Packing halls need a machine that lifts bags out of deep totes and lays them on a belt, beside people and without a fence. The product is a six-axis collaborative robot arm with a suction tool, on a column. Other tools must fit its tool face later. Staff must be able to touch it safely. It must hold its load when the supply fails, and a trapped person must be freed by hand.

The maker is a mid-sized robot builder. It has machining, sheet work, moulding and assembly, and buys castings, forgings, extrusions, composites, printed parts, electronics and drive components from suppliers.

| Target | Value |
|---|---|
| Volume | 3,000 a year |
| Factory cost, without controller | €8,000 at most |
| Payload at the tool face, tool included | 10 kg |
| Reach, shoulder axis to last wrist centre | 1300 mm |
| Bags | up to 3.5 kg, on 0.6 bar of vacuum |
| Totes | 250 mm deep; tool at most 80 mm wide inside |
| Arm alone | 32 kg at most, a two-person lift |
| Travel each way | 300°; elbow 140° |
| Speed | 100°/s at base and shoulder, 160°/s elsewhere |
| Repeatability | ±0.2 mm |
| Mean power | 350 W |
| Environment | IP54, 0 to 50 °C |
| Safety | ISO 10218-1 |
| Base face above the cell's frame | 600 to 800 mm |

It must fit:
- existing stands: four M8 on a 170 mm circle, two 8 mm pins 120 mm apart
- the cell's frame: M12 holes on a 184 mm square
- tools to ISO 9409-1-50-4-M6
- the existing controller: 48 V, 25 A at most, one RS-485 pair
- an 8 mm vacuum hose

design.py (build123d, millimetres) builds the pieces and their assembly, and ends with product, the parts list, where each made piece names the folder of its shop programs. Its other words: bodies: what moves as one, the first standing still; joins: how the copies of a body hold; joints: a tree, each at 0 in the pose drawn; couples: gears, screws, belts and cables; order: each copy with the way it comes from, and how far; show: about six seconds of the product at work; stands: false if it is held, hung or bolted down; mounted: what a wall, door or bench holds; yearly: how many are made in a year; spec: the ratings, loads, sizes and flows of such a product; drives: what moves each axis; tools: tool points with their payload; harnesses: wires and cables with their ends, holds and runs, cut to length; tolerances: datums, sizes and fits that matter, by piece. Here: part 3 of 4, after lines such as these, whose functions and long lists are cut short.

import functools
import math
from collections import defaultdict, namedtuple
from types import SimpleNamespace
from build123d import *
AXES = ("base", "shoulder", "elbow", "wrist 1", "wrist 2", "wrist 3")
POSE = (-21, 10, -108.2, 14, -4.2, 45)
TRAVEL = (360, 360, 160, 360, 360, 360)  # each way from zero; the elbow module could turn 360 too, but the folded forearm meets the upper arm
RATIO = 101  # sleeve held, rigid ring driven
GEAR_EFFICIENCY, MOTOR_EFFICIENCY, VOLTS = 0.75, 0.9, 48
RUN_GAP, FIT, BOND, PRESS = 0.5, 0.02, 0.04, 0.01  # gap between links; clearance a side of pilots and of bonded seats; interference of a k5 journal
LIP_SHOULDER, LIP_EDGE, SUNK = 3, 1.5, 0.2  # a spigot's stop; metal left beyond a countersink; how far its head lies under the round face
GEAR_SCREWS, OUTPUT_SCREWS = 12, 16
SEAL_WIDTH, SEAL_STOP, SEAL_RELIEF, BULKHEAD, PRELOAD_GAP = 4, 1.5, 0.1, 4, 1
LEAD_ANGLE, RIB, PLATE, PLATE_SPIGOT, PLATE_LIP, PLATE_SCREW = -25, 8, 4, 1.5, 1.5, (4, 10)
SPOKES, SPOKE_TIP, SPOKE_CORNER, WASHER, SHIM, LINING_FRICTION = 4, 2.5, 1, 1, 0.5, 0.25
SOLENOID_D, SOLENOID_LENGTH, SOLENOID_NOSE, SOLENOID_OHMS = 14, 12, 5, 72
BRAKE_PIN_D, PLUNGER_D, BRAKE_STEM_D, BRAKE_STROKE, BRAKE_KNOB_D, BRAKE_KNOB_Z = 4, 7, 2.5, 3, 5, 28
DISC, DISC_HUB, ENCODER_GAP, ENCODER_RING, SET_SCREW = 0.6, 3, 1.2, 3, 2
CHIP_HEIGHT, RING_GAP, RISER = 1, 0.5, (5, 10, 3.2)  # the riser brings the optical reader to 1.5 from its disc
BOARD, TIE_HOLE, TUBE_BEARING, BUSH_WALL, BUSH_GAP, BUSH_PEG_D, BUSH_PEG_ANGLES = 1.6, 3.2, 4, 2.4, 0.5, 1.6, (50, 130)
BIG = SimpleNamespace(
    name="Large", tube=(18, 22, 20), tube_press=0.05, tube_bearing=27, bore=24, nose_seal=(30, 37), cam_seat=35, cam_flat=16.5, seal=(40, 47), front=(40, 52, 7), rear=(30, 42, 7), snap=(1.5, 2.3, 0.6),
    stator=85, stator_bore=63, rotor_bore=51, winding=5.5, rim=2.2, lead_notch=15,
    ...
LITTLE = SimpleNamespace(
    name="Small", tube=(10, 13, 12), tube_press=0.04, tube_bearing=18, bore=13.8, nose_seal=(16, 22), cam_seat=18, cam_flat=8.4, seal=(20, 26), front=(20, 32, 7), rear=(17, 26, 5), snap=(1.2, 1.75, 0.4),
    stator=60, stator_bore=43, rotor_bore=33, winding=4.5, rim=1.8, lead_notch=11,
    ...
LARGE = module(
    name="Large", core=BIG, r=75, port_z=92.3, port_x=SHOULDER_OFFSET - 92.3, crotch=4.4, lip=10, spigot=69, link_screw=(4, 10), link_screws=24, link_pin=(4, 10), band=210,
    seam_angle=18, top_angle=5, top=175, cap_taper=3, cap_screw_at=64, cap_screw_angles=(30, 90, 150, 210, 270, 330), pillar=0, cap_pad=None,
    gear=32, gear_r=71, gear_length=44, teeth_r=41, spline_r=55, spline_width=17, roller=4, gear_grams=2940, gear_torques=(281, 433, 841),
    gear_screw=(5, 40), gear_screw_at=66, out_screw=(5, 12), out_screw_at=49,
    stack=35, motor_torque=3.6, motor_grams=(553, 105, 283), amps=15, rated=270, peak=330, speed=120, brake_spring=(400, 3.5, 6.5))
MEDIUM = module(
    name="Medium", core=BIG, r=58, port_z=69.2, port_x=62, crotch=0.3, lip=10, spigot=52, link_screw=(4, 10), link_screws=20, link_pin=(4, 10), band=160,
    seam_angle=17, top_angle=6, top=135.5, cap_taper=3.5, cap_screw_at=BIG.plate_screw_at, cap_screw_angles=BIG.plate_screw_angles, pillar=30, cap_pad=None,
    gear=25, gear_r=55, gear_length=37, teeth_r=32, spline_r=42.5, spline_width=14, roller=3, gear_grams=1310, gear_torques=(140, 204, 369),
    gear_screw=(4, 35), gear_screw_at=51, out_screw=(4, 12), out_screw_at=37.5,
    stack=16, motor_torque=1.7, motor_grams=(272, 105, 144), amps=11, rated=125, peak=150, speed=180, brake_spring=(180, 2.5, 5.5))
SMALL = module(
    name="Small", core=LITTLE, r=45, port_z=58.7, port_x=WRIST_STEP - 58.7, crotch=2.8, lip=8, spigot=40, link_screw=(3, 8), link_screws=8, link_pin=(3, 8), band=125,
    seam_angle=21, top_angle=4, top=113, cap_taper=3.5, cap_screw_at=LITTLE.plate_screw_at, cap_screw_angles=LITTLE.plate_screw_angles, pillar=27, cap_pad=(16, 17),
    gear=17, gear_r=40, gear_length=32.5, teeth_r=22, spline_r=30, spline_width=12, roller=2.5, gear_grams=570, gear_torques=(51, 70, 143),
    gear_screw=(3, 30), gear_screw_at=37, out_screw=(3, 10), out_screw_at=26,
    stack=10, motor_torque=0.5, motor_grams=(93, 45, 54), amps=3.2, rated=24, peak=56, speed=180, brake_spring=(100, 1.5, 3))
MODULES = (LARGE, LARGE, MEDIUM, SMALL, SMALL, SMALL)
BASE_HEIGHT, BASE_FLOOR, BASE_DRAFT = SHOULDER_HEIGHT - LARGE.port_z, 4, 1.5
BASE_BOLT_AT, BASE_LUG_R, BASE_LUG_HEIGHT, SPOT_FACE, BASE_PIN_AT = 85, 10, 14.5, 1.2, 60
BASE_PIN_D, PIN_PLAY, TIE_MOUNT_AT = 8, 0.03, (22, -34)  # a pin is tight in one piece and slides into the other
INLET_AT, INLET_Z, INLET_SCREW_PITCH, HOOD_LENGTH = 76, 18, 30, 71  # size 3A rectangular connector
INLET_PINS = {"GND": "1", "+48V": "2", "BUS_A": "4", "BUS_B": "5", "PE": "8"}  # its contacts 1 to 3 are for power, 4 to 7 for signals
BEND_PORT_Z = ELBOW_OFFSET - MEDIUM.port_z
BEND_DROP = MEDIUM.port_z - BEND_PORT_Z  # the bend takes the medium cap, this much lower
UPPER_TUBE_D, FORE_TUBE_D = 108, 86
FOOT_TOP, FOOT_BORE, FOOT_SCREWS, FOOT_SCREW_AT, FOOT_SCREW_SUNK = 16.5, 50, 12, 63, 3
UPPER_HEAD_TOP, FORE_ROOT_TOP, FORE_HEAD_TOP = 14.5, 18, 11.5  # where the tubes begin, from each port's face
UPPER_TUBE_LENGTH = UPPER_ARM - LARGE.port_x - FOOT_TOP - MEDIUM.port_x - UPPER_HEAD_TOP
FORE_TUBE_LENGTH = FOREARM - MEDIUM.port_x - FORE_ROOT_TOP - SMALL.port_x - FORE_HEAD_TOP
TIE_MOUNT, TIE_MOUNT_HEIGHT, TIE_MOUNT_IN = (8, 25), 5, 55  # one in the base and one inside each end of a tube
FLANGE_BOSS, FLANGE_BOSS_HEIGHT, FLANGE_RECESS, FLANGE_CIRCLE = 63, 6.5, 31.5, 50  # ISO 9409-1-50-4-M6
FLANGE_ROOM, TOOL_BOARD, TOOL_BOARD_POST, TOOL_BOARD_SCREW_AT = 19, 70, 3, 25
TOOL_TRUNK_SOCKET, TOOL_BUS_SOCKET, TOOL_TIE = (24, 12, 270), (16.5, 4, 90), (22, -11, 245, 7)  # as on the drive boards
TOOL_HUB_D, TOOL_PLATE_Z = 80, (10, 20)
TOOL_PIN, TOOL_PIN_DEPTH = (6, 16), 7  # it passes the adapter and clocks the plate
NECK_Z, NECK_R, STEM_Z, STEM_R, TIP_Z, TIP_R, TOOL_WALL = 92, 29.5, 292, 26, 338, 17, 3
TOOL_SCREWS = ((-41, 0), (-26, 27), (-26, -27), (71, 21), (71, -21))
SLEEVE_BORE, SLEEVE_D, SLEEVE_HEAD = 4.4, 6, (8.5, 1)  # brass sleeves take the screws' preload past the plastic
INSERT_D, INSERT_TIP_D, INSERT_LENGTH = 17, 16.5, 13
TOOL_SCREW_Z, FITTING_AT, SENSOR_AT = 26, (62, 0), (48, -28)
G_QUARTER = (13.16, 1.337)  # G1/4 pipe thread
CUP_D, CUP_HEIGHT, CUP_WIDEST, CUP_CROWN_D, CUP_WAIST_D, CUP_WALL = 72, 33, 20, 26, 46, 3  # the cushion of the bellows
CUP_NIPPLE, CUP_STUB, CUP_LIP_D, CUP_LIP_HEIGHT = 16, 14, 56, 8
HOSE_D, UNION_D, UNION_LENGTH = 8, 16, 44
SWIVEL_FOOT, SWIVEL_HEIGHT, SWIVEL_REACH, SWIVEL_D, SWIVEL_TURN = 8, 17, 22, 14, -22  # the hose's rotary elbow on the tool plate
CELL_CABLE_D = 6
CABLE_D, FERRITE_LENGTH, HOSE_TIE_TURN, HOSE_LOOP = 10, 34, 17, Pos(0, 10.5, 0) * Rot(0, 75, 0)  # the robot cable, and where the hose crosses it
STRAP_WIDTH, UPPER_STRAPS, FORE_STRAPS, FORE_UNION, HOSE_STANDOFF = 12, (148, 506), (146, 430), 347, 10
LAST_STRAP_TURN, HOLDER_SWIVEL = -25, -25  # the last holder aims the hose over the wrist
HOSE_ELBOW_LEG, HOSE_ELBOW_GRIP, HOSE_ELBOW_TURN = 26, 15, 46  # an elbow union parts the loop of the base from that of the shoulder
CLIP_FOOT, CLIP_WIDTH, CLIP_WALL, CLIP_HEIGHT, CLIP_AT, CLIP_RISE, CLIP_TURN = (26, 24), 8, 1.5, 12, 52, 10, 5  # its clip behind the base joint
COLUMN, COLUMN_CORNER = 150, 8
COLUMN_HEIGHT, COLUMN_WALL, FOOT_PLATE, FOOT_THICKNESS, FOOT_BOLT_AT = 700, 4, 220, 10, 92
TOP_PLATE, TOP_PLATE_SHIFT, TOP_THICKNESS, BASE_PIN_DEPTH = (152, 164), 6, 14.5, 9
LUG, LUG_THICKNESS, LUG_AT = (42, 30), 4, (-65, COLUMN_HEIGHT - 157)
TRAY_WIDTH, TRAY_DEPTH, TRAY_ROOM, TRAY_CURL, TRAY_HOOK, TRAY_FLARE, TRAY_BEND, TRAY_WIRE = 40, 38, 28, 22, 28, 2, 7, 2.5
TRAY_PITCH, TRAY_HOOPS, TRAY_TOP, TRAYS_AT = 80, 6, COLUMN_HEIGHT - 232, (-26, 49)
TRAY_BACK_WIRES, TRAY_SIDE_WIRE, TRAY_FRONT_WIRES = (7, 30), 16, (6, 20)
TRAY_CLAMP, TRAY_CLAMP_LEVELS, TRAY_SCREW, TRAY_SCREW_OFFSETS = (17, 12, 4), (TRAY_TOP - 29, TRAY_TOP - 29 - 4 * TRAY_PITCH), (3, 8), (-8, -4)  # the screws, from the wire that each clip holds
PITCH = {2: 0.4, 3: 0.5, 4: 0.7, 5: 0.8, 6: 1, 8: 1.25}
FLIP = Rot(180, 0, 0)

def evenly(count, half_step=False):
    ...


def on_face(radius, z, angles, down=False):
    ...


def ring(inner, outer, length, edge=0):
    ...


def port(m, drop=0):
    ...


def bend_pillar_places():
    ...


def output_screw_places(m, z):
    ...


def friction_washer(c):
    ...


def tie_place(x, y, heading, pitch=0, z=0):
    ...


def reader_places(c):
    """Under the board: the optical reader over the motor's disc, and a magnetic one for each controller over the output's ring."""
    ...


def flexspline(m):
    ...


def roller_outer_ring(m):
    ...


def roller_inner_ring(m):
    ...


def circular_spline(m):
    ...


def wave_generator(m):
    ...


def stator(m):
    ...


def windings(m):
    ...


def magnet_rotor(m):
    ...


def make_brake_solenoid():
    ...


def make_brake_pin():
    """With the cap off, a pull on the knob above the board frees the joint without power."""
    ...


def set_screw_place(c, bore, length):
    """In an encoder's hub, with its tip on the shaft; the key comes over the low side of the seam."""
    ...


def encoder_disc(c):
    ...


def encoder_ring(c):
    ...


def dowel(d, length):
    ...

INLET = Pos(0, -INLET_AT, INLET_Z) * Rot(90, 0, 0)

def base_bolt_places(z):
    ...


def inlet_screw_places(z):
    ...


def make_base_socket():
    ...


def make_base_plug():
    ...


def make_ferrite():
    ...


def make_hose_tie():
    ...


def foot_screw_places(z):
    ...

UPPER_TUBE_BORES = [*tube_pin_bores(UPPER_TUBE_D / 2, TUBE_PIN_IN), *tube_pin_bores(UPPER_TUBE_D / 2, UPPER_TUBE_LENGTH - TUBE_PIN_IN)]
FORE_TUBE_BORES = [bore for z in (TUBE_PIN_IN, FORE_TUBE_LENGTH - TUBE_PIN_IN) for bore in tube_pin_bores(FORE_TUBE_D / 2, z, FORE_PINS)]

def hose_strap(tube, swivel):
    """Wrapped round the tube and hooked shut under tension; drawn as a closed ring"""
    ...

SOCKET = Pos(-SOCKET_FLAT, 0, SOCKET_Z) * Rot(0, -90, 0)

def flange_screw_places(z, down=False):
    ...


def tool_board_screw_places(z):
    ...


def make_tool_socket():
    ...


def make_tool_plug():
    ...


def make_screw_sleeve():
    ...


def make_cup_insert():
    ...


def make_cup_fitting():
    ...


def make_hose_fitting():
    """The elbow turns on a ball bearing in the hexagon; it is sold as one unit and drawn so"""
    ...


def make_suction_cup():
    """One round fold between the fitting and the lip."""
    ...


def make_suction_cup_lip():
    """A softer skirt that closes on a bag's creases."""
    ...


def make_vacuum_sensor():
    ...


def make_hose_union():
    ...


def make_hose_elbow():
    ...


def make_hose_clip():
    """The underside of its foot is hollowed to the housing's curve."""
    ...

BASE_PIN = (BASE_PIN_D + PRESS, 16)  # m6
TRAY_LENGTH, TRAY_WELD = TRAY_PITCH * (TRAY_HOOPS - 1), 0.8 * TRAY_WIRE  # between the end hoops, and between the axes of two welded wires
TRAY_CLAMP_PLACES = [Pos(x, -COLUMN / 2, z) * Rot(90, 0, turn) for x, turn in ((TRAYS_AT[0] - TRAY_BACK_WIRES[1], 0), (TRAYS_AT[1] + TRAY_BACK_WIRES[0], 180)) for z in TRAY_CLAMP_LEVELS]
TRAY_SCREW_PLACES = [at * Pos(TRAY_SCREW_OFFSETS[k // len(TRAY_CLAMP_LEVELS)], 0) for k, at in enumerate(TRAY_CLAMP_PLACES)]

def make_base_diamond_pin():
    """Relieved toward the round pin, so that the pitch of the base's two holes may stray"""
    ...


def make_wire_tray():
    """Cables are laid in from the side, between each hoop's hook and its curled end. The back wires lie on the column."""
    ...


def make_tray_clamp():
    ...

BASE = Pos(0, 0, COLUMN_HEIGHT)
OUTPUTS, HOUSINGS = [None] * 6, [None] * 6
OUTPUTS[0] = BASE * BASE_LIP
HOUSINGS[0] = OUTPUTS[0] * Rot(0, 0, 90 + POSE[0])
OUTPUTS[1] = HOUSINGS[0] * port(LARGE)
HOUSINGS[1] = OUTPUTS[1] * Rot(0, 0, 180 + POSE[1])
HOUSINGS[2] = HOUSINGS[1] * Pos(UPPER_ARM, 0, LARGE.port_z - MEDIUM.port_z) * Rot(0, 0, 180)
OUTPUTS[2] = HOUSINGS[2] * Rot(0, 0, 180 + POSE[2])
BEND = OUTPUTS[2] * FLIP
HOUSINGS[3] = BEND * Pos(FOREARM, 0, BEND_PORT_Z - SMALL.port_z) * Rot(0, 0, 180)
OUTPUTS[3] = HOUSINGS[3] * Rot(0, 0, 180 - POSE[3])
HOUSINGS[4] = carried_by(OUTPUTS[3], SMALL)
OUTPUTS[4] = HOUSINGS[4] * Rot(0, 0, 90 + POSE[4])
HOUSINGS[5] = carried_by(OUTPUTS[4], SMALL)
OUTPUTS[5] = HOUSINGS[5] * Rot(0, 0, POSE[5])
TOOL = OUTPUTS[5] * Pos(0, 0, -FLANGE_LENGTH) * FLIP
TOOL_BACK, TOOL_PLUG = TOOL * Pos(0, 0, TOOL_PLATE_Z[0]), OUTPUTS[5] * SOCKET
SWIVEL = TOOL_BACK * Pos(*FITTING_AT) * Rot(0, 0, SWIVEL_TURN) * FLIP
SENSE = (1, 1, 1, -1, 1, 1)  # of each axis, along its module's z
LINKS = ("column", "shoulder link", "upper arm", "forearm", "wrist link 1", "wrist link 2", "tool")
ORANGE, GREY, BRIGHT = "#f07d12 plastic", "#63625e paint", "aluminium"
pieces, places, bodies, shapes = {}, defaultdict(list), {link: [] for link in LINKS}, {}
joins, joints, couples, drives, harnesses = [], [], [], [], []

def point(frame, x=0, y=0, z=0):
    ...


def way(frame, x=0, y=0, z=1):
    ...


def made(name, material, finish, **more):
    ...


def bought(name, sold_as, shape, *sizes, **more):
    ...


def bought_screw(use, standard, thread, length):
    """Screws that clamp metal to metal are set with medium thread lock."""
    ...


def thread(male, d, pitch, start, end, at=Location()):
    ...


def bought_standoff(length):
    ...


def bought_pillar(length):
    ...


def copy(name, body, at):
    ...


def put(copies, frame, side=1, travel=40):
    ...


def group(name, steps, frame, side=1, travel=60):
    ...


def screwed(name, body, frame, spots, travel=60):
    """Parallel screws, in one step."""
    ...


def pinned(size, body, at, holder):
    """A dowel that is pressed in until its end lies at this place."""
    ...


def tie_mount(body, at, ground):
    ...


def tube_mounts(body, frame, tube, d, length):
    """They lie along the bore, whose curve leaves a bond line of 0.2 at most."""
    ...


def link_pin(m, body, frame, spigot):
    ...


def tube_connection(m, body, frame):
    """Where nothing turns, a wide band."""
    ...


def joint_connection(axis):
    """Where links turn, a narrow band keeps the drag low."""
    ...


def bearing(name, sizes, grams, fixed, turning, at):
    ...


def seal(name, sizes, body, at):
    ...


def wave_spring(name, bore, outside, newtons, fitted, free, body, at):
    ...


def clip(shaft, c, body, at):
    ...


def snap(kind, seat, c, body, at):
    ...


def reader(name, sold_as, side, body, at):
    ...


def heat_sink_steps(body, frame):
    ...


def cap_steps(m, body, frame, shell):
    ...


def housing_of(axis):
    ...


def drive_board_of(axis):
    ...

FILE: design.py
def joint_module(axis):
    """All that one joint holds, as steps of its assembly"""
    m, name, frame, output = MODULES[axis], AXES[axis], HOUSINGS[axis], OUTPUTS[axis]
    c, size, rotor, slip, pin = m.core, m.name, f"{name} rotor", f"{name} brake ring", f"{name} brake pin"
    case, out = (LINKS[axis + 1], LINKS[axis]) if axis < 2 else (LINKS[axis], LINKS[axis + 1])

    def level(z):
        return frame * Pos(0, 0, z)

    shell = copy(made(f"{size} housing", "aluminium A356", GREY), case, frame)
    motor_seal = seal(f"{c.name} motor seal", c.seal, case, level(m.seal_z + SEAL_WIDTH) * FLIP)

    motor = f"frameless torque motor {c.stator} x {m.stack}, bore {c.rotor_bore}, {m.motor_torque} N m at {m.amps} A, {3 * m.motor_torque:.1f} N m peak, {VOLTS} V, with thermistor"
    stack, coils, magnets = (
        copy(bought(f"{size} motor {part}", motor, shape, m, material=material, finish=finish, grams=grams), body, level(m.stator_z))
        for (part, shape, material, finish, body), grams in zip((("stator", stator, "laminated silicon steel", "steel", case), ("windings", windings, "copper, potted", "copper", case),
                                                                 ("rotor", magnet_rotor, "steel ring with neodymium magnets", "nickel", rotor)), m.motor_grams))
    shaft = copy(made(f"{size} motor shaft", "alloy steel 42CrMo4", "ground steel"), rotor, frame)
    front = bearing(f"{c.name} front bearing", c.front, 32 if c is BIG else 18, case, rotor, level(m.front_z))
    rear = bearing(f"{c.name} rear bearing", c.rear, 26 if c is BIG else 8, case, rotor, level(m.rear_z))
    preload = wave_spring(f"{c.name} preload spring", c.front[1] - 4, c.front[1] - 0.4, 2 * c.rear[0], PRELOAD_GAP, 2.5, case, level(m.preload_z))
    bore_ring, shaft_ring = snap("Bore", c.rear[1], c, case, level(m.rear_z - c.snap[0])), snap("Shaft", c.rear[0], c, rotor, level(m.rear_top))
    plate = copy(made(f"{c.name} rear plate", "aluminium 6061-T6", BRIGHT), case, level(m.plate_z))

    washer = bought(f"{c.name} friction washer", f"slip clutch friction washer {c.brake_seat} x {c.washer} x {WASHER}, bore with flat, dry lining, friction {LINING_FRICTION}", friction_washer, c,
                    material="steel with friction lining", finish="bronze", grams=round(c.washer ** 2 / 450, 1))
    washers = [copy(washer, rotor, level(m.brake_z + z)) for z in (0, WASHER + c.star)]
    star = copy(made(f"{c.name} brake ring", "alloy steel 42CrMo4", "blackened steel"), slip, level(m.brake_z + WASHER) * Rot(0, 0, 180 / SPOKES))
    pinch = wave_spring(f"{size} brake spring", c.brake_seat + 0.4, c.washer - 2, *m.brake_spring, rotor, level(m.spring_z))
    # The shim is picked from 0.1 to 1, so that the ring slips within a tenth of its torque.
    shim = copy(bought(f"{c.name} brake shim", f"shim ring {c.brake_seat} x {c.washer - 1} x {SHIM}", ring, c.brake_seat + 0.1, c.washer - 1, SHIM, material="spring steel",
                       finish="bright steel", grams=round(c.washer ** 2 / 860, 1)), rotor, level(m.clip_z - SHIM))
    brake_clip, cam_clip = clip(c.brake_seat, c, rotor, level(m.clip_z)), clip(c.cam_seat, c, rotor, level(m.cam_z[0] - c.clip))
    brake = frame * Pos(c.pin_at, 0, m.plate_top)  # under power, with the pin drawn clear of the ring's spokes
    latch = f"tubular brake solenoid {SOLENOID_OHMS} ohm, holds at 12 V, 2 W, pulls 1.3 N over its stroke of {BRAKE_STROKE} at {VOLTS} V for 0.1 s, spring out 0.4 N, M8 x 1, with release knob"
    solenoid = copy(bought("Brake solenoid", latch, make_brake_solenoid, material="steel, copper", finish="zinc steel", grams=12, threads=[thread(True, 8, 1, 0, -SOLENOID_NOSE)]), case, brake)
    plunger = copy(bought("Brake pin", latch, make_brake_pin, material="hardened steel", finish="ground steel", grams=4), pin, brake)

    reducer = "strain wave reducer, hat type, high torque series, size {}, 100 to 1, with crossed roller bearing, {} N m average, {} peak, {} momentary".format(m.gear, *m.gear_torques)
    gear = [copy(bought(f"{size} {part}", reducer, shape, m, material="alloy steel", finish=finish, grams=round(share * m.gear_grams)), body, at)
            for part, shape, finish, share, body, at in (
                ("flexspline", flexspline, "bright steel", 0.08, case, frame), ("crossed roller outer ring", roller_outer_ring, "grey steel", 0.33, case, frame),
                ("crossed roller inner ring", roller_inner_ring, "ground steel", 0.26, out, output), ("circular spline", circular_spline, "grey steel", 0.19, out, output),
                ("wave generator", wave_generator, "bright steel", 0.14, rotor, frame))]
    pieces[f"{size} circular spline"]["threads"] = [thread(False, m.out_screw[0], PITCH[m.out_screw[0]], 0, -9, at) for at in output_screw_places(m, m.lip)]
    flange = copy(made(f"{size} output flange", "aluminium 6061-T6", BRIGHT), out, output)
    tube = copy(made(f"{size} cable tube", "aluminium 6063-T6", BRIGHT), out, output)
    output_seal = seal(f"{c.name} output seal", c.nose_seal, out, output * Pos(0, 0, m.lip - SEAL_WIDTH))

    disc = copy(bought(f"{c.name} motor encoder disc", f"optical incremental encoder disc {c.disc} on hub, bore {c.encoder_seat}", encoder_disc, c,
                       material="aluminium", finish="chrome", grams=round(c.disc / 12)), rotor, level(m.disc_z))
    poles = copy(bought(f"{c.name} output encoder ring", f"magnetic absolute encoder ring {c.ring} on hub, bore {c.tube[2]}, 18 bit", encoder_ring, c,
                        material="ferrite on steel", finish="dark grey plastic", grams=round(c.ring ** 2 / 90)), out, level(m.ring_z))
    set_screws = []
    for hub, bore, outside, length, body, z in ((disc, c.encoder_seat, c.encoder_seat + 2 * DISC_HUB, 3, rotor, m.disc_z), (poles, c.tube[2], c.ring, 5, out, m.ring_z)):
        pieces[hub.rpartition("-")[0]]["threads"] = [thread(False, SET_SCREW, PITCH[SET_SCREW], outside / 2, bore / 2, set_screw_place(c, 0, 0))]
        set_screws.append(screwed(bought_screw("Set screw", "ISO4026", SET_SCREW, length), body, level(z), [set_screw_place(c, bore, length)], 15))
    board = copy(made(f"{size} drive board", "FR4", "green"), case, level(m.board_z))
    bush = copy(made(f"{c.name} board bush", "PA6", "black plastic"), case, level(m.board_top))
    steady = bearing(f"{c.name} tube bearing", (c.tube[2], c.tube_bearing, TUBE_BEARING), 6 if c is BIG else 3, case, out, level(m.board_top + BUSH_GAP))
    over_disc, *over_ring = (level(m.board_z) * Pos(*at) for at in reader_places(c))
    riser = copy(made("Reader riser", "FR4", "green"), case, over_disc * FLIP)
    optical = reader("Motor encoder reader", "reflective optical encoder chip, gap 1 to 2", 3, case, over_disc * Pos(0, 0, -RISER[2]))
    magnetic = [reader("Output encoder reader", "magnetic absolute encoder chip, SSI, gap 0.3 to 0.7", 4, case, at) for at in over_ring]

    joins.extend([[motor_seal, shell, "press"], [stack, shell, "glue"], [magnets, shaft, "glue"], [front[0], shaft, "press"], [rear[0], shaft, "press"], [tube, flange, "press"],
                  [output_seal, flange, "press"], *[[keeper, shaft, "snap"] for keeper in (brake_clip, cam_clip, shaft_ring)], [bore_ring, plate, "snap"],
                  [steady[1], bush, "glue"], [bush, board, "glue"], [optical, riser, "solder"], *[[part, board, "solder"] for part in (riser, *magnetic)]])
    line = {"at": point(frame, z=m.lip), "axis": way(frame, z=SENSE[axis])}
    joints.extend([{"name": name, "type": "hinge", "on": LINKS[axis], "moves": LINKS[axis + 1], **line, "range": [round(side * TRAVEL[axis] - POSE[axis], 1) for side in (-1, 1)]},
                   {"name": rotor, "type": "hinge", "on": case, "moves": rotor, **line},
                   {"name": slip, "type": "hinge", "on": rotor, "moves": slip, **line, "holds_by": [washers[1], star]},
                   {"name": pin, "type": "slide", "on": case, "moves": pin, "at": point(brake), "axis": way(frame, z=-1), "range": [0, BRAKE_STROKE], "holds_by": [solenoid, plunger]}])
    couples.append({"follows": rotor, "drive": name, "ratio": -RATIO if axis < 2 else RATIO, "between": [gear[4], gear[0 if axis < 2 else 3]], "unit": True})
    drives.append({"joint": name, "by": [stack, magnets], "rated": m.rated, "peak": m.peak, "speed": m.speed, "brake": True})
    harnesses.extend(module_leads(axis, coils, solenoid, board))

    # Flange sealant on both faces of the gear keeps its grease in. The shaft is backed from the gear's side while the rear bearing goes on.
    # The output encoder's ring is locked last: it is slid up the tube against a feeler on its readers, which sets their gap whatever the stack below.
    deep = m.top + 20
    plate_screw = bought_pillar(m.pillar) if m.pillar else bought_screw("Screw", "ISO4762", *PLATE_SCREW)
    return [{"put": [shell]}, put(motor_seal, frame, -1, 60), put([stack, coils], frame, 1, deep), put(preload, frame, 1, deep),
            *group(rotor, [{"put": [shaft]}, put(magnets, frame, 1, 80), put(front, frame, -1, 70), *[put(part, frame) for part in (pinch, washers[0], star, washers[1], shim, brake_clip)]],
                   frame, 1, deep),
            *group(f"{name} rear plate", [{"put": [plate]}, put(rear, frame, -1), put(bore_ring, frame, -1), put([solenoid, plunger], frame)], frame, 1, 90),
            screwed(plate_screw, case, frame, on_face(c.plate_screw_at, m.plate_top, c.plate_screw_angles), 90), put(shaft_ring, frame),
            put(gear, frame, -1, 70), put(cam_clip, frame, -1),
            screwed(bought_screw("Gear screw", "ISO4762", *m.gear_screw), case, frame, on_face(m.gear_screw_at, m.gear_face, evenly(GEAR_SCREWS), True)),
            *group(f"{name} output", [{"put": [flange]}, put(output_seal, frame), put(tube, frame), link_pin(m, out, output, flange)], frame, -1, deep),
            screwed(bought_screw("Screw", "ISO4762", *m.out_screw), out, output, output_screw_places(m, m.out_screw[0] + 0.4)),
            put(disc, frame, 1, 80), set_screws[0], put(poles, frame, 1, 80), *(heat_sink_steps(case, level(m.plate_top)) if c is BIG else []),
            screwed(bought_standoff(c.standoff), case, frame, on_face(c.standoff_at, m.plate_top, c.standoff_angles), 90),
            *group(f"{name} board", [{"put": [bush]}, put(steady, frame, -1), put(board, frame, -1), put([riser, *magnetic], frame, -1), put(optical, frame, -1)], frame, 1, 80),
            screwed(bought_screw("Button screw", "ISO7380", 3, 6), case, frame, on_face(c.standoff_at, m.board_top, c.standoff_angles)), set_screws[1]]


# ================================================================ wiring
# Supply: 48 V from the control box, 7.3 A mean, through the base plug, whose earth contact bonds the base and the cable's screen.
# The box gives 25 A at most, slows the path rather than ask for more, and takes the braking energy.
# The elbow's board passes the supply on through an 8 A fuse, each wrist board through one of 6.3 A.
# A stop first brakes with the motors, then the box cuts the rail. Under 20 V, which is half speed, each board's 12 V goes off and its brake pin drops.
# Two controllers on each board watch torque and angle, each with its own 3.3 V, current amplifier, reader on the output ring and bus transceiver.
# Either one can stop the bridge and drop the pin. Both count the joint's turns and store the count when the rail falls; the brake keeps it true.
# Each drive board makes 12 V (gate drivers, 0.1 A) and from that the two 3.3 V (0.1 and 0.04 A).
# The brake's coil hangs on the rail behind a 1 A fuse: 0.67 A for 0.1 s draw the pin, and pulses of a quarter hold it.
# On each board J1 takes the wires from the cable tube, J2 those from the side port, J3 the motor and J4 the brake.
# J6 and J7 take the bus, and beside a heavy motor socket J5 takes the winding's thermistor.
# The tool board makes 24 V, 0.6 A, for the M8 socket and the vacuum sensor.
SUPPLY_AMPS, TOOL_AMPS, FUSES = 25, 0.4, {"Medium": 8, "Small": 6.3}
# A full turn twists the wires in a cable tube by 2420 (large), 2920 (medium) and 3530 (small) degrees a metre, so there each pole is shared among thin ones.
TRUNK_WIRES = (*[("AWG20 PTFE flex", 5.4, 5)] * 3, ("AWG22 PTFE flex", 3.2, 2), *[("AWG25 PTFE flex", 2.7, 2)] * 3)  # kind, the bundle across, wires a pole
TRUNK_LENGTHS, TUBE_TAILS = (390, 375, 150, 365, 210, 210, 210), (135, 125)  # free from the first tie to the next, and from a tube to the board beyond it
TAIL_LENGTHS = {"Large": {"J1": 23, "J2": 25, "J6": 27, "J7": 28}, "Small": {"J1": 23, "J2": 25, "J6": 27, "J7": 33}}  # from plug to tie
LEAD_LENGTHS = {"Large": (85, 50, 85), "Small": (80, 41)}  # motor, brake, thermistor; the motor is plugged in before its board goes down
BUS_SOCKETS, PLUG_WAYS = {"J1": "J6", "J2": "J7"}, {"J1": (0, 1, 0), "J2": (1, 0, 0)}


def trunk_amps(k):
    """What the joints from this one on draw at rated torque and full speed, up to the box's limit."""
    watts = sum(m.rated * math.radians(m.speed) for m in MODULES[k:]) / GEAR_EFFICIENCY / MOTOR_EFFICIENCY
    return round(min(watts / VOLTS + TOOL_AMPS, SUPPLY_AMPS), 1)


def over_board(axis, x, y, height):
    return point(HOUSINGS[axis], x, y, MODULES[axis].board_top + height)


def module_leads(axis, coils, solenoid, board):
    m, frame, name = MODULES[axis], HOUSINGS[axis], AXES[axis].capitalize()
    c, notch, lengths, fitted = m.core, frame * Rot(0, 0, LEAD_ANGLE), LEAD_LENGTHS[m.core.name], f"@{AXES[axis]} board"

    def from_winding(what, ref, length, aside, pitch, route, wires, **plug):
        start = point(notch, c.stator / 2 - c.rim, aside, m.brake_z - c.winding / 2)
        return {"name": f"{name} {what} leads", "after": coils,
                "ends": {"motor": {"on": coils, "by": "lead", "at": start, "out": way(notch, 1, 0, 0), "row": way(notch, 0, 1, 0), "pitch": pitch},
                         "drive": {"board": board, "ref": ref, **plug}},
                "runs": [["motor", length, *route, "drive"]],
                "wires": [[net, f"motor.{k}", f"drive.{k}", *wire] for k, (net, *wire) in enumerate(wires, 1)]}

    phases = [(f"PH_{phase}", f"{c.wire} silicone {colour}", m.amps) for phase, colour in zip("UVW", ("yellow", "blue", "brown"))]
    thermistor = [(net, "AWG26 silicone white", 0.001) for net in ("HEAT", "GND")]
    brake = {"name": f"{name} brake leads", "after": fitted,
             "ends": {"brake": {"on": solenoid, "by": "lead", "at": point(frame, c.pin_at + 5.5, 0, m.plate_top + SOLENOID_LENGTH), "out": way(frame), "row": way(frame, 0, 1, 0), "pitch": 1.5},
                      "drive": {"board": board, "ref": "J4"}},
             "runs": [["brake", lengths[1], over_board(axis, c.pin_at + 6, 2, 5), over_board(axis, c.pin_at - 1, 7, 16), "drive"]],
             "wires": [["COIL", "brake.1", "drive.1", "AWG26 silicone red", 0.2], ["BRAKE", "brake.2", "drive.2", "AWG26 silicone black", 0.2]]}
    slack = [point(notch, c.plate_r + 16, 0, m.plate_top - 3)]  # in the side port
    if c is LITTLE:
        return [from_winding("motor", "J3", lengths[0], 0, 1.8, slack, phases + thermistor), brake]
    over_edge = [point(notch, c.plate_r + 4, 5, m.plate_top), over_board(axis, c.board_flat + 6, -9, 2), over_board(axis, c.pin_at - 2, -7, 13)]
    return [from_winding("motor", "J3", lengths[0], -2, 3, slack, phases), brake, from_winding("thermistor", "J5", lengths[2], 5, 1.3, over_edge, thermistor, after=fitted)]


def through_tube(axis):
    """From the output's side through the cable tube, and in a wide turn down to the tie at J1."""
    m = MODULES[axis]
    r, high = m.core.board_r, m.top - m.board_top - 10
    return [point(HOUSINGS[axis]), over_board(axis, 0, 0, 4), over_board(axis, -0.06 * r, 0.25 * r, high), over_board(axis, -0.32 * r, 0.58 * r, 0.7 * high)]


def out_of_port(axis):
    """From the tie at J2 over the board's edge to the side port."""
    m, frame = MODULES[axis], HOUSINGS[axis]
    edge = m.core.plate_r + 5
    return [over_board(axis, edge - 3, 7, -3), point(frame, edge, 0, m.port_z + 10)]


def tied(board, place, k):
    """A cable tie through two holes of a board keeps pull and twist off the plugs."""
    return {"tie": board, "at": point(place, z=TRUNK_WIRES[k][1] / 2 + 0.2), "along": way(place, 1, 0, 0)}


def on_mount(number, k):
    return tied(f"Tie mount-{number}", places["Tie mount"][number - 1] * tie_place(0, 0, 90, z=TIE_MOUNT_HEIGHT), k)


def plugged(axis, ref, k, **step):
    """One end of trunk k on a drive board: its tie, and for each plug the end, the length and the points on the way to the tie."""
    m, board = MODULES[axis], drive_board_of(axis)
    tails, bus = TAIL_LENGTHS[m.core.name], BUS_SOCKETS[ref]
    plug = {"board": board, "ref": ref, "out": way(HOUSINGS[axis], *PLUG_WAYS[ref]), **step}
    if m is LARGE:
        plug["keyed"] = "inlet and outlet carry the same nets"
    plugs = [(plug, tails[ref]), ({"board": board, "ref": bus, "keyed": "both bus sockets carry the same nets", **step}, tails[bus], over_board(axis, *m.core.sockets[bus][:2], 13))]
    return {**tied(board, HOUSINGS[axis] * tie_place(*m.core.ties[ref], m.board_top), k), **step}, plugs


def trunk(k, name, after, start, end, route, tube=None):
    """Power wires and twisted bus pair from one board to the next. They lie loose beside each other, so that they can wind up with the joint."""
    ends, holds, runs = {}, {}, [["from tie", TRUNK_LENGTHS[k], *route, "to tie" if tube is None else "near mount"]]
    if tube is not None:
        holds = {"near mount": on_mount(2 * tube + 2, k), "far mount": on_mount(2 * tube + 3, k)}
        runs += [{"via": ["near mount", math.ceil(math.dist(*[hold["at"] for hold in holds.values()])), "far mount"], "cover": "ties"},
                 ["far mount", TUBE_TAILS[tube], out_of_port(k)[0], "to tie"]]
    for side, (tie, plugs) in (("from", start), ("to", end)):
        holds[f"{side} tie"] = tie
        for label, (plug, *tail) in zip((side, f"{side} bus"), plugs):
            ends[label] = plug
            runs.append([label, *tail, f"{side} tie"])
    kind, _, count = TRUNK_WIRES[k]
    poles = (1, "GND", "black"), (2, "+48V" if k < 3 else "FUSED>+48V", "red")
    power = [[net, *[f"{side}.{pin + 2 * pair if 'board' in ends[side] else INLET_PINS[net]}" for side in ("from", "to")], f"{kind} {colour}", trunk_amps(k) / count]
             for pin, net, colour in poles for pair in range(count)]  # on the boards each wire has a contact to itself
    bus = [[net, *[f"{side} bus.{pin}" if f"{side} bus" in ends else f"{side}.{INLET_PINS[net]}" for side in ("from", "to")], f"AWG26 PTFE flex twisted pair {colour}", 0.05]
           for pin, net, colour in ((1, "BUS_A", "white"), (2, "BUS_B", "black"))]
    return {"name": name, "after": after, "ends": ends, "holds": holds, "runs": runs, "wires": power + bus}


# ================================================================ the arm, from the column out
BASE_CONNECTOR = "rectangular connector set size 3A, 3 power pins of 40 A, 4 signal pins and earth: earthed bulkhead housing with locking stirrup, hood with M20 screen gland"


def column_steps():
    body, steel, still = LINKS[0], ("stainless steel 304", "#8d887c stainless steel"), Location()
    foot = copy(made("Column foot", *steel), body, still)
    tube = copy(made("Column tube", *steel), body, Pos(0, 0, FOOT_THICKNESS))
    top = copy(made("Column top", *steel), body, Pos(0, 0, COLUMN_HEIGHT - TOP_THICKNESS))
    lugs = [copy(made("Column lug", *steel), body, Pos(0, *LUG_AT) * Rot(90, turn, 0) * Pos(-COLUMN / 2, 0, -LUG_THICKNESS / 2)) for turn in (0, 180)]
    tray = bought("Wire tray", "wire mesh cable tray 40 x 40, G section, stainless", make_wire_tray, material="stainless steel 304", finish="stainless steel", grams=110)
    trays = [copy(tray, body, Pos(x, -COLUMN / 2, TRAY_TOP - TRAY_LENGTH / 2) * Rot(0, turn, 0)) for x, turn in zip(TRAYS_AT, (180, 0))]
    clamp = bought("Tray clamp", f"mesh tray hold-down clip for {TRAY_WIRE} mm wire, stainless", make_tray_clamp, material="stainless steel 304", finish="stainless steel", grams=4)
    dowels = (bought("Base pin", "ISO2338 8x16", dowel, *BASE_PIN),
              bought("Base diamond pin", "diamond dowel pin 8 m6 x 16, hardened and ground", make_base_diamond_pin, material="hardened steel", finish="ground steel", grams=5))
    pins = [copy(dowel, body, BASE * at) for dowel, at in zip(dowels, on_face(BASE_PIN_AT, -BASE_PIN_DEPTH, (0, 180)))]
    joins.extend([*[[part, tube, "weld"] for part in (foot, top, *lugs)], *[[pin, top, "press"] for pin in pins]])  # TIG
    joins.extend([f"{clamp}-{k + 1}", trays[k // len(TRAY_CLAMP_LEVELS)], "clamp"] for k in range(len(TRAY_CLAMP_PLACES)))
    socket = bought("Base socket", BASE_CONNECTOR, make_base_socket, material="zinc", finish="#9a9a98 paint", grams=45)
    mount = tie_mount(body, BASE * Pos(*TIE_MOUNT_AT, BASE_FLOOR), "Base-1")
    return [{"put": [foot]}, put(tube, still), put(top, still), put(lugs[0], Rot(0, -90, 0)), put(lugs[1], Rot(0, 90, 0)), put(trays, Rot(90, 0, 0)),
            screwed(clamp, body, still, TRAY_CLAMP_PLACES, 10), screwed(bought_screw("Button screw", "ISO7380", *TRAY_SCREW), body, Pos(0, -TRAY_CLAMP[2]), TRAY_SCREW_PLACES), put(pins, still),
            put(copy(made("Base", "aluminium A356", BRIGHT), body, BASE), still), put(mount, still, 1, 60),
            screwed(bought_screw("Base bolt", "ISO4762", 8, 25), body, BASE, base_bolt_places(BASE_LUG_HEIGHT - SPOT_FACE)),
            put(copy(socket, body, BASE * INLET), INLET), screwed(bought_screw("Button screw", "ISO7380", 3, 8), body, BASE * INLET, inlet_screw_places(3))]


def upper_tube_steps():
    body, low, high = LINKS[2], HOUSINGS[1] * port(LARGE), HOUSINGS[2] * port(MEDIUM)
    shoulder_ring, foot, head = (copy(made(name, "aluminium 6061-T6", BRIGHT), body, at) for name, at in (("Shoulder ring", low), ("Upper tube foot", low), ("Upper tube head", high)))
    tube = copy(made("Upper tube", "aluminium 6063-T6", BRIGHT), body, low * Pos(0, 0, FOOT_TOP))
    joins.extend([[foot, tube, "glue"], [head, tube, "glue"]])  # structural epoxy
    pins = [pinned(SMALL.link_pin, body, low * Pos(0, 0, FOOT_TOP) * b.at * Pos(0, 0, -SUNK), tube) for b in UPPER_TUBE_BORES]
    mounts = tube_mounts(body, low * Pos(0, 0, FOOT_TOP), tube, UPPER_TUBE_D, UPPER_TUBE_LENGTH)
    return [*group("shoulder ring", [{"put": [shoulder_ring]}, link_pin(LARGE, body, low, shoulder_ring)], low), *tube_connection(LARGE, body, low),
            *group("upper tube", [{"put": [tube]}, *mounts, put(foot, low, -1), put(head, low), *pins, link_pin(MEDIUM, body, high, head)], low),
            screwed(bought_screw("Thread lock screw", "ISO4762", 5, 12), body, low, foot_screw_places(FOOT_TOP - FOOT_SCREW_SUNK))]


def forearm_tube_steps():
    body, near, far = LINKS[3], BEND * port(MEDIUM, BEND_DROP), HOUSINGS[3] * port(SMALL)
    root, head = (copy(made(name, "aluminium 6061-T6", BRIGHT), body, at) for name, at in (("Forearm root", near), ("Forearm head", far)))
    start = near * Pos(0, 0, FORE_ROOT_TOP)
    tube = copy(made("Forearm tube", "aluminium 6063-T6", BRIGHT), body, start)
    joins.extend([[root, tube, "glue"], [head, tube, "glue"]])  # structural epoxy; the elbow's slip torque shears it by 2 MPa
    pins = [pinned(SMALL.link_pin, body, start * b.at * Pos(0, 0, -SUNK), tube) for b in FORE_TUBE_BORES]
    mounts = tube_mounts(body, start, tube, FORE_TUBE_D, FORE_TUBE_LENGTH)
    return [*group("forearm tube", [{"put": [tube]}, *mounts, put(root, near, -1), put(head, near), *pins, link_pin(MEDIUM, body, near, root), link_pin(SMALL, body, far, head)], near),
            *tube_connection(MEDIUM, body, near)]


def tool_flange_steps():
    body, frame = LINKS[6], OUTPUTS[5]
    spacer = bought("Tool board spacer", f"aluminium spacer 3.2 x 6 x {TOOL_BOARD_POST}", ring, 3.2, 6, TOOL_BOARD_POST, material="aluminium", finish=BRIGHT, grams=0.2)
    socket = bought("Tool socket", "circular connector M8 A, 8 pins, panel, front mount, with leads, 30 V, 1.5 A", make_tool_socket, material="brass", finish="nickel", grams=5,
                    threads=[thread(True, 8, 1, 0, -5)])
    return [{"put": [copy(made("Tool flange", "aluminium 6061-T6", BRIGHT), body, frame)]}, put(copy(socket, body, frame * SOCKET), frame * SOCKET),
            screwed(spacer, body, frame, tool_board_screw_places(-FLANGE_ROOM)),
            put(copy(made("Tool board", "FR4", "green"), body, frame * Pos(0, 0, TOOL_BOARD_POST - FLANGE_ROOM)), frame),
            screwed(bought_screw("Button screw", "ISO7380", 3, 10), body, frame, tool_board_screw_places(TOOL_BOARD_POST + BOARD - FLANGE_ROOM))]


def tool_steps():
    body, pipe = LINKS[6], [thread(True, *G_QUARTER, 0, -9)]
    pin = copy(bought("Tool pin", "ISO2338 {}x{}".format(*TOOL_PIN), dowel, *TOOL_PIN), body, TOOL * Pos(-FLANGE_CIRCLE / 2, 0, -TOOL_PIN_DEPTH))
    adapter = copy(made("Tool adapter", "aluminium 6061-T6", BRIGHT), body, TOOL)
    plate = copy(made("Tool plate", "aluminium 6061-T6", "#1b1b1d anodised"), body, TOOL)
    horn = copy(made("Tool body", "ABS", ORANGE), body, TOOL)
    sucker = f"bellows suction cup for bags, lip {CUP_LIP_D} mm, one fold of {CUP_D}, silicone, G1/4 male with sealing ring, 125 N"
    nipple = copy(bought("Suction cup fitting", sucker, make_cup_fitting, material="brass", finish="nickel", grams=30, threads=pipe), body, TOOL * Pos(0, 0, TIP_Z))
    cup = copy(bought("Suction cup", sucker, make_suction_cup, material="silicone rubber", finish="#7fe01e rubber", grams=40), body, TOOL * Pos(0, 0, TIP_Z + CUP_NIPPLE))
    lip = copy(bought("Suction cup lip", sucker, make_suction_cup_lip, material="silicone rubber", finish="#1f6b14 rubber", grams=4), body, TOOL * Pos(0, 0, TIP_Z + CUP_NIPPLE + CUP_HEIGHT))
    elbow = "rotary push-in pneumatic fitting G1/4, 8 mm tube, elbow, turns without end, with sealing ring, for vacuum"
    inlet = copy(bought("Hose fitting", elbow, make_hose_fitting, material="brass", finish="nickel", grams=40, threads=pipe), body, SWIVEL)
    sensor = copy(bought("Vacuum sensor", "vacuum sensor M5 with sealing ring, 24 V, 1 to 5 V out", make_vacuum_sensor, material="brass", finish="black plastic", grams=8,
                         threads=[thread(True, 5, 0.8, 0, -6)]), body, TOOL_BACK * Pos(*SENSOR_AT) * FLIP)
    gasket = copy(made("Tool gasket", "foam", "black rubber"), body, TOOL * Pos(0, 0, TOOL_PLATE_Z[1]))
    insert = copy(bought("Cup insert", f"knurled brass heat-set insert G1/4 x {INSERT_LENGTH}", make_cup_insert, material="brass", finish="brass", grams=10,
                         threads=[thread(False, *G_QUARTER, 0, -INSERT_LENGTH)]), body, TOOL * Pos(0, 0, TIP_Z))
    washer = bought("Bonded seal", "bonded seal M6, 6.7 x 11 x 1, nitrile, 400 bar", ring, 6.7, 11, WASHER, material="steel", finish="zinc steel", grams=0.4)
    seats = [Pos(x, y, TOOL_SCREW_Z) for x, y in TOOL_SCREWS]
    sleeve = bought("Screw sleeve", f"headed compression limiter for M4, knurled brass, {SLEEVE_D} x {TOOL_SCREW_Z - TOOL_PLATE_Z[1]}", make_screw_sleeve, material="brass", finish="brass", grams=0.9)
    sleeves = [copy(sleeve, body, TOOL * at) for at in seats]
    joins.extend([[pin, "Tool flange-1", "press"], [gasket, plate, "glue"]])  # self-adhesive EPDM foam
    joins.extend([part, horn, "press"] for part in (insert, *sleeves))  # they are pressed in hot and their knurls melt in
    return [
        put(pin, TOOL), put(adapter, TOOL),
        *group("tool plate", [{"put": [plate]}, put(inlet, TOOL, -1), put(sensor, TOOL, -1)], TOOL),
        screwed(washer, body, TOOL, flange_screw_places(TOOL_PLATE_Z[1] - 8)),
        screwed(bought_screw("Tool screw", "ISO4762", 6, 20), body, TOOL, flange_screw_places(TOOL_PLATE_Z[1] - 8 + WASHER)),
        put(gasket, TOOL), *group("tool body", [{"put": [horn]}, put(insert, TOOL), put(sleeves, TOOL, 1, 60)], TOOL),
        screwed(bought_screw("Screw", "ISO4762", 4, 12), body, TOOL, seats), put([nipple, cup, lip], TOOL)]


def mounted(axis, frame, side):
    return group(f"{AXES[axis]} module", joint_module(axis), frame, side)


order = [*column_steps(),
         *mounted(0, OUTPUTS[0], 1), *joint_connection(0),
         *mounted(1, OUTPUTS[1], 1), *joint_connection(1),
         *upper_tube_steps(),
         *mounted(2, HOUSINGS[2] * port(MEDIUM), -1), *tube_connection(MEDIUM, LINKS[2], HOUSINGS[2] * port(MEDIUM)),
         put(copy(made("Elbow bend", "aluminium A356", GREY), LINKS[3], BEND), BEND), *joint_connection(2),
         screwed(bought_pillar(MEDIUM.pillar), LINKS[3], BEND, bend_pillar_places()),
         *forearm_tube_steps(),
         *mounted(3, HOUSINGS[3] * port(SMALL), -1), *tube_connection(SMALL, LINKS[3], HOUSINGS[3] * port(SMALL)),
         *mounted(4, OUTPUTS[3], -1), *joint_connection(3),
         *mounted(5, OUTPUTS[4], -1), *joint_connection(4),
         *group("tool flange", tool_flange_steps(), OUTPUTS[5], -1), *joint_connection(5),
         *[step for axis, link in enumerate((1, 2, 2, 3, 4, 5)) for step in cap_steps(MODULES[axis], LINKS[link], HOUSINGS[axis], housing_of(axis))],
         *cap_steps(MEDIUM, LINKS[3], BEND * Pos(0, 0, -BEND_DROP), "Elbow bend-1"),
         *tool_steps()]

# The straps' holders look along their x, away from the inside of the elbow.
STRAPS = [*[HOUSINGS[1] * Pos(x, 0, LARGE.port_z) * Rot(0, 90, 90) for x in UPPER_STRAPS], *[BEND * Pos(x, 0, BEND_PORT_Z) * Rot(0, 90, -90) for x in FORE_STRAPS]]
STRAPS[-1] *= Rot(0, 0, LAST_STRAP_TURN)
hose_holds = {}
for strap_at, swivelled, (limb, link, across) in zip(STRAPS, (0, 0, 0, HOLDER_SWIVEL), [("Upper", LINKS[2], UPPER_TUBE_D)] * 2 + [("Forearm", LINKS[3], FORE_TUBE_D)] * 2):
    strap_name, holder = ("Swivel hose strap", "swivel holder") if swivelled else (f"{limb} hose strap", "holder")
    strap = copy(bought(strap_name, f"elastic band clip {across} with {holder} for {HOSE_D} mm hose", hose_strap, across, swivelled, material="TPE", finish="black rubber", grams=10),
                 link, strap_at)
    joins.append([strap, f"{limb} tube-1", "clamp"])
    order.append({"put": [strap], "in_place": "tied"})
    hose_holds[f"strap {len(hose_holds) + 1}"] = {"by": strap, "at": point(strap_at, across / 2 + HOSE_STANDOFF), "along": way(strap_at * Rot(swivelled, 0, 0))}

TOOL_PINS = ("AI2", "AI3", "DI1", "DI0", "+24V", "DO1", "DO0", "GND")
TOOL_COLOURS = ("white", "brown", "green", "yellow", "grey", "pink", "blue", "red")
BASE_END = (on_mount(1, 0), [({"on": "Base socket-1", "by": "lead", "at": point(BASE * INLET), "out": way(INLET, z=-1), "row": [1, 0, 0], "pitch": 3.8}, 51)])
TOOL_END = ({**tied("Tool board-1", OUTPUTS[5] * tie_place(*TOOL_TIE, TOOL_BOARD_POST + BOARD - FLANGE_ROOM), 6), "after": "Tool board-1"},
            [({"board": "Tool board-1", "ref": "J1", "out": way(OUTPUTS[5], 0, -1, 0), "after": "Tool board-1"}, 23),
             ({"board": "Tool board-1", "ref": "J3", "after": "Tool board-1"}, 26, point(OUTPUTS[5], *TOOL_BUS_SOCKET[:2], -3))])
# In the base and the arm tubes the trunk is tied to its mounts while they are open; its ends are threaded and plugged as the joints go on.
harnesses += [
    trunk(0, "Base trunk", "Base socket-1", BASE_END, plugged(0, "J1", 0, after="@base module"),
          [*[point(BASE, x, y, INLET_Z - 7) for x, y in ((36, 8), (10, 42), (-26, 20))], *through_tube(0)]),
    trunk(1, "Shoulder trunk", "@shoulder module", plugged(0, "J2", 1), plugged(1, "J1", 1), [*out_of_port(0), *through_tube(1)]),
    trunk(2, "Upper arm trunk", "Tie mount-3", plugged(1, "J2", 2, after="@upper tube"), plugged(2, "J2", 2, after="@elbow module"), out_of_port(1)[:1], tube=0),
    trunk(3, "Forearm trunk", "Tie mount-5", plugged(2, "J1", 3, after="@forearm tube"), plugged(3, "J2", 3, after="@wrist 1 module"),
          [*through_tube(2)[::-1], point(BEND, 15, 0, BEND_PORT_Z - 15)], tube=1),
    trunk(4, "Wrist 1 trunk", "@wrist 2 module", plugged(3, "J1", 4), plugged(4, "J2", 4), [*through_tube(3)[::-1], *out_of_port(4)[::-1]]),
    trunk(5, "Wrist 2 trunk", "@wrist 3 module", plugged(4, "J1", 5), plugged(5, "J2", 5), [*through_tube(4)[::-1], *out_of_port(5)[::-1]]),
    trunk(6, "Wrist 3 trunk", "@tool flange", plugged(5, "J1", 6), TOOL_END, [*through_tube(5)[::-1], point(OUTPUTS[5], 1, -10, -10), point(OUTPUTS[5], 11, -20, -10)]),
    {"name": "Tool socket leads", "after": "Tool board-1",
     "ends": {"socket": {"on": "Tool socket-1", "by": "lead", "at": point(OUTPUTS[5] * SOCKET, z=-5), "out": way(OUTPUTS[5] * SOCKET, z=-1), "row": way(OUTPUTS[5], 0, 1, 0), "pitch": 0.8},
              "board": {"board": "Tool board-1", "ref": "J2", "fitted_in_place": True}},
     "runs": [["socket", 20, "board"]],
     "wires": [[net, f"socket.{k}", f"board.{k}", f"AWG28 PTFE {colour}", 0.6 if k in (5, 8) else 0.1] for k, (net, colour) in enumerate(zip(TOOL_PINS, TOOL_COLOURS), 1)]}]

# ---------------------------------------------------------------- outside: robot cable, vacuum hose, sensor cable
HOOD = BASE * INLET * Pos(0, 0, 24)
CABLE_BENDS = [Pos(0, -r, straight) * Rot(angle, 0, 0) * Pos(0, r) for straight, r, angle in ((6, 35, 65), (0, 50, 40))]  # above and below the ferrite; the first is eased for the screen
FERRITE = HOOD * Pos(0, 0, HOOD_LENGTH) * CABLE_BENDS[0] * Pos(0, 0, FERRITE_LENGTH / 2) * FLIP
HOSE_TIE = FERRITE * FLIP * Pos(0, 0, FERRITE_LENGTH / 2) * CABLE_BENDS[1] * Pos(0, 0, 2) * FLIP * Rot(0, 0, HOSE_TIE_TURN)
UNIONS = (HOSE_TIE * HOSE_LOOP * Pos(0, 0, 55), STRAPS[-1] * Pos(FORE_TUBE_D / 2 + HOSE_STANDOFF, 0, FORE_UNION - FORE_STRAPS[1]))
HOSE_CLIP = HOUSINGS[0] * Pos(CLIP_AT, 0, LARGE.port_z) * Rot(90 - CLIP_RISE, 0, 0) * Pos(0, 0, LARGE.r) * Rot(0, 0, CLIP_TURN)
HOSE_ELBOW = HOSE_CLIP * Pos(-HOSE_ELBOW_GRIP, 0, CLIP_HEIGHT) * Rot(HOSE_ELBOW_TURN, 0, 0)
TRAY_FLOOR = -COLUMN / 2 - TRAY_DEPTH + TRAY_WIRE / 2
CABLE_X, HOSE_X, CELL_X = TRAYS_AT[1] + CABLE_D / 2 + 2, TRAYS_AT[1] + TRAY_FRONT_WIRES[0] + 1, (TRAYS_AT[0] - TRAY_FRONT_WIRES[1] + 1, TRAYS_AT[1] + TRAY_FRONT_WIRES[1] - 1)
CABLE_Y, HOSE_Y, CELL_Y = -COLUMN / 2 - TRAY_SIDE_WIRE, TRAY_FLOOR + HOSE_D / 2 + 0.5, TRAY_FLOOR + CELL_CABLE_D / 2 + 0.5
# Free lengths of the hose's loops, cut for the whole travel of the axes that they cross, and the points by which they are led
BASE_LOOP, SHOULDER_LOOP, ELBOW_LOOP, WRIST_LOOP = 960, 950, 450, 1110
BASE_LOOP_WAY = ((225, -215, -25), (380, -225, -45), (485, -115, -45), (400, 5, -5), (255, 5, 50))
SHOULDER_LOOP_WAY = ((220, -100, 110), (360, -105, 50), (370, -45, -80), (230, -35, -65), (175, -85, 75))
WRIST_LOOP_WAY = ((570, -120, -10), (655, -205, -150), (685, -205, -325), (650, -60, -410), (620, 70, -295))


def in_tray(tray, x, y, span):
    """Tied to one of the tray's long wires, between two hoops."""
    return {"tie": f"Wire tray-{tray + 1}", "at": [x, y, TRAY_TOP - span * TRAY_PITCH], "along": [0, 0, 1]}


def to_the_cell(x):
    return {"by": "open", "at": [x, -250, FOOT_THICKNESS + 6], "out": [0, 1, 0]}


def tray_foot(x, y):
    """Through the last hoop, and out over the foot plate."""
    return [[x, y, TRAY_TOP - TRAY_LENGTH + 30], [x, y, TRAY_TOP - TRAY_LENGTH], [x, y - 14, 32], [x, y - 48, FOOT_THICKNESS + 7]]


def union_end(k, side):
    return {"on": f"Hose union-{k + 1}", "by": "fitting", "at": point(UNIONS[k], z=side * UNION_LENGTH / 2), "out": way(UNIONS[k], z=side)}


def elbow_end(x, z):
    return {"on": "Hose elbow-1", "by": "fitting", "at": point(HOSE_ELBOW, x * HOSE_ELBOW_LEG, 0, z * HOSE_ELBOW_LEG), "out": way(HOSE_ELBOW, x, 0, z)}


def hose(name, start, end, holds, *route):
    return {"name": name, "ends": {"from": start, "to": end}, "holds": holds, "runs": [["from", *route, "to"]],
            "cables": [{"kind": f"white PA12 nylon air tube hose {HOSE_D}x6", "d": HOSE_D, "from": "from", "to": "to"}]}


hood = copy(bought("Base plug", BASE_CONNECTOR, make_base_plug, material="zinc", finish="#9a9a98 paint", grams=70), LINKS[0], HOOD)
ferrite = copy(bought("Cable ferrite", "clip-on ferrite for 10 mm cable", make_ferrite, material="ferrite in PA6", finish="#e4e0d2 plastic", grams=60), LINKS[0], FERRITE)
hose_tie = copy(bought("Hose tie", "double-loop cable tie 4 x 200, nylon", make_hose_tie, material="PA6", finish="black plastic", grams=1), LINKS[0], HOSE_TIE)
union = bought("Hose union", "push-in pneumatic union, straight, 8 mm tube", make_hose_union, material="PBT", finish="black plastic", grams=9)
unions = [copy(union, link, at) for link, at in zip((LINKS[0], LINKS[3]), UNIONS)]  # they hang in the hoses, as the ferrite on its cable, and go with the nearest link
hose_clip = copy(bought("Hose clip", f"self-adhesive pipe clip {UNION_D} mm, nylon", make_hose_clip, material="PA6", finish="black plastic", grams=3), LINKS[1], HOSE_CLIP)
hose_elbow = copy(bought("Hose elbow", "push-in pneumatic union, elbow, 8 mm tube", make_hose_elbow, material="PBT", finish="black plastic", grams=11), LINKS[1], HOSE_ELBOW)
joins += [[hose_clip, housing_of(0), "glue"], [hose_elbow, hose_clip, "snap"]]
tool_plug = copy(bought("Tool plug", "circular plug M8 A, 8 pins, straight, moulded on", make_tool_plug, material="PA6", finish="black plastic", grams=6), LINKS[6], TOOL_PLUG)
order += [put(hood, HOOD), put(tool_plug, TOOL_PLUG), put(ferrite, HOOD), put(unions, BASE), {"put": [hose_tie], "in_place": "tied"}, put(hose_clip, HOSE_CLIP), put(hose_elbow, HOSE_CLIP)]
harnesses += [
    {"name": "Robot cable",
     "ends": {"base": {"on": "Base socket-1", "drawn": hood, "by": "heavy-duty 8", "at": point(HOOD, z=HOOD_LENGTH), "out": way(HOOD)}, "control box": to_the_cell(CABLE_X - 20)},
     "holds": {"ferrite": {"by": ferrite, "at": point(FERRITE), "along": way(FERRITE)}, "hose tie": {"by": hose_tie, "at": point(HOSE_TIE), "along": way(HOSE_TIE)},
               "tie": in_tray(1, CABLE_X, CABLE_Y, 2.5)},
     "runs": [["base", 63, "ferrite", 54, "hose tie", 414, [72, -135, TRAY_TOP + 10], [88, -112, TRAY_TOP - 25], [82, -92, TRAY_TOP - 55], [70, -90, TRAY_TOP - TRAY_PITCH], [CABLE_X + 2, CABLE_Y, TRAY_TOP - 2 * TRAY_PITCH],
               "tie", 376, *tray_foot(CABLE_X, CABLE_Y)[:2], [CABLE_X - 12, -135, FOOT_THICKNESS + 8], "control box"]],
     "cables": [{"kind": "white 3x4 screened hybrid cable with twisted pair of 120 ohm", "d": CABLE_D, "from": "control box", "to": "base",
                 "cores": [[net, INLET_PINS[net], INLET_PINS[net], colour, amps] for net, colour, amps in (
                     ("GND", "black", SUPPLY_AMPS), ("+48V", "red", SUPPLY_AMPS), ("PE", "green-yellow", 0),
                     ("BUS_A", "white 0.25 mm2", 0.05), ("BUS_B", "brown 0.25 mm2", 0.05))]}]},
    {"name": "Sensor cable",
     "ends": {"flange": {"on": "Tool socket-1", "drawn": tool_plug, "by": "M8 8", "at": point(TOOL_PLUG, z=28), "out": way(TOOL_PLUG)},
              "sensor": {"on": "Vacuum sensor-1", "by": "lead", "at": point(TOOL_BACK, *SENSOR_AT, -16), "out": way(TOOL, z=-1)}},
     "holds": {"tape": {"by": "tape", "on": "Tool plate-1", "at": point(TOOL, -28, -37, TOOL_PLATE_Z[0] - 1.7), "along": way(TOOL, 4, -3, 0)}},
     "runs": [["flange", 90, point(TOOL, -80, -10, -6), "tape", 112, point(TOOL, 15, -52, -12), "sensor"]],
     "cables": [{"kind": "black 3x0.14 cable", "d": 3, "from": "flange", "to": "sensor",
                 "cores": [["+24V", "5", "1", "brown", 0.02], ["AI2", "1", "2", "black", 0.01], ["GND", "8", "3", "blue", 0.02]]}]},
    {"name": "Cell cable",  # only passes through the column's trays
     "ends": {"in": to_the_cell(CELL_X[1]), "out": to_the_cell(CELL_X[0])},
     "holds": {"right tie": in_tray(1, CELL_X[1], CELL_Y, 0.5), "left tie": in_tray(0, CELL_X[0], CELL_Y, 2.6)},
     "runs": [["in", 535, *tray_foot(CELL_X[1], CELL_Y)[::-1], "right tie", 420, [CELL_X[1], CELL_Y, TRAY_TOP], [40, -122, TRAY_TOP + 30], [-10, -120, TRAY_TOP + 28], [-62, -118, TRAY_TOP - 4],
               [-72, -104, TRAY_TOP - 50], [-60, -98, TRAY_TOP - TRAY_PITCH], [-46, -104, TRAY_TOP - 2 * TRAY_PITCH], "left tie", 368, *tray_foot(CELL_X[0], CELL_Y), "out"]],
     "cables": [{"kind": "black Cat6", "d": CELL_CABLE_D, "from": "in", "to": "out"}]},
    # Pump and valve belong to the picking cell.
    hose("Vacuum feed", to_the_cell(HOSE_X), union_end(0, -1),
         {"tie": in_tray(1, HOSE_X, HOSE_Y, 0.7), "hose tie": {"by": hose_tie, "at": point(HOSE_TIE * HOSE_LOOP), "along": way(HOSE_TIE * HOSE_LOOP)}},
         520, *tray_foot(HOSE_X, HOSE_Y)[::-1], "tie", 296, [HOSE_X, HOSE_Y, TRAY_TOP], [10, -140, TRAY_TOP + 60], [-25, -180, TRAY_TOP + 110], "hose tie", 33),
    hose("Base hose", union_end(0, 1), elbow_end(0, 1), {}, BASE_LOOP, *[point(BASE, *at) for at in BASE_LOOP_WAY]),
    hose("Arm hose", elbow_end(1, 0), union_end(1, -1), dict(list(hose_holds.items())[:3]), SHOULDER_LOOP, *[point(HOUSINGS[0], *at) for at in SHOULDER_LOOP_WAY],
         "strap 1", UPPER_STRAPS[1] - UPPER_STRAPS[0], "strap 2", ELBOW_LOOP, point(HOUSINGS[1], 589, 82, LARGE.port_z), point(BEND, -28, -85, 20), point(BEND, 72, -64, 50), "strap 3", FORE_UNION - UNION_LENGTH / 2 - FORE_STRAPS[0] + 2),
    hose("Tool hose", union_end(1, 1), {"on": "Hose fitting-1", "by": "fitting", "at": point(SWIVEL, SWIVEL_REACH, 0, SWIVEL_HEIGHT), "out": way(SWIVEL, 1, 0, 0)}, {"strap 4": hose_holds["strap 4"]},
         FORE_STRAPS[1] - FORE_UNION - UNION_LENGTH / 2 + 1, "strap 4", WRIST_LOOP, *[point(BEND, *at) for at in WRIST_LOOP_WAY])]


# ================================================================ fits, as bands on the sizes drawn
def fit(size, d, frame=Location(), z=0):
    return {"at": point(frame, z=z), "d": d, "size": size}


def lip_fit(m, frame=Location()):
    return fit("H7", 2 * (m.spigot + FIT), frame, m.lip / 2)


def spigot_fit(m):
    return fit("h6", 2 * m.spigot, z=m.lip / 2)


def face_fit(band, r, z):
    return {"at": [0, r, round(z, 2)], "place": band}
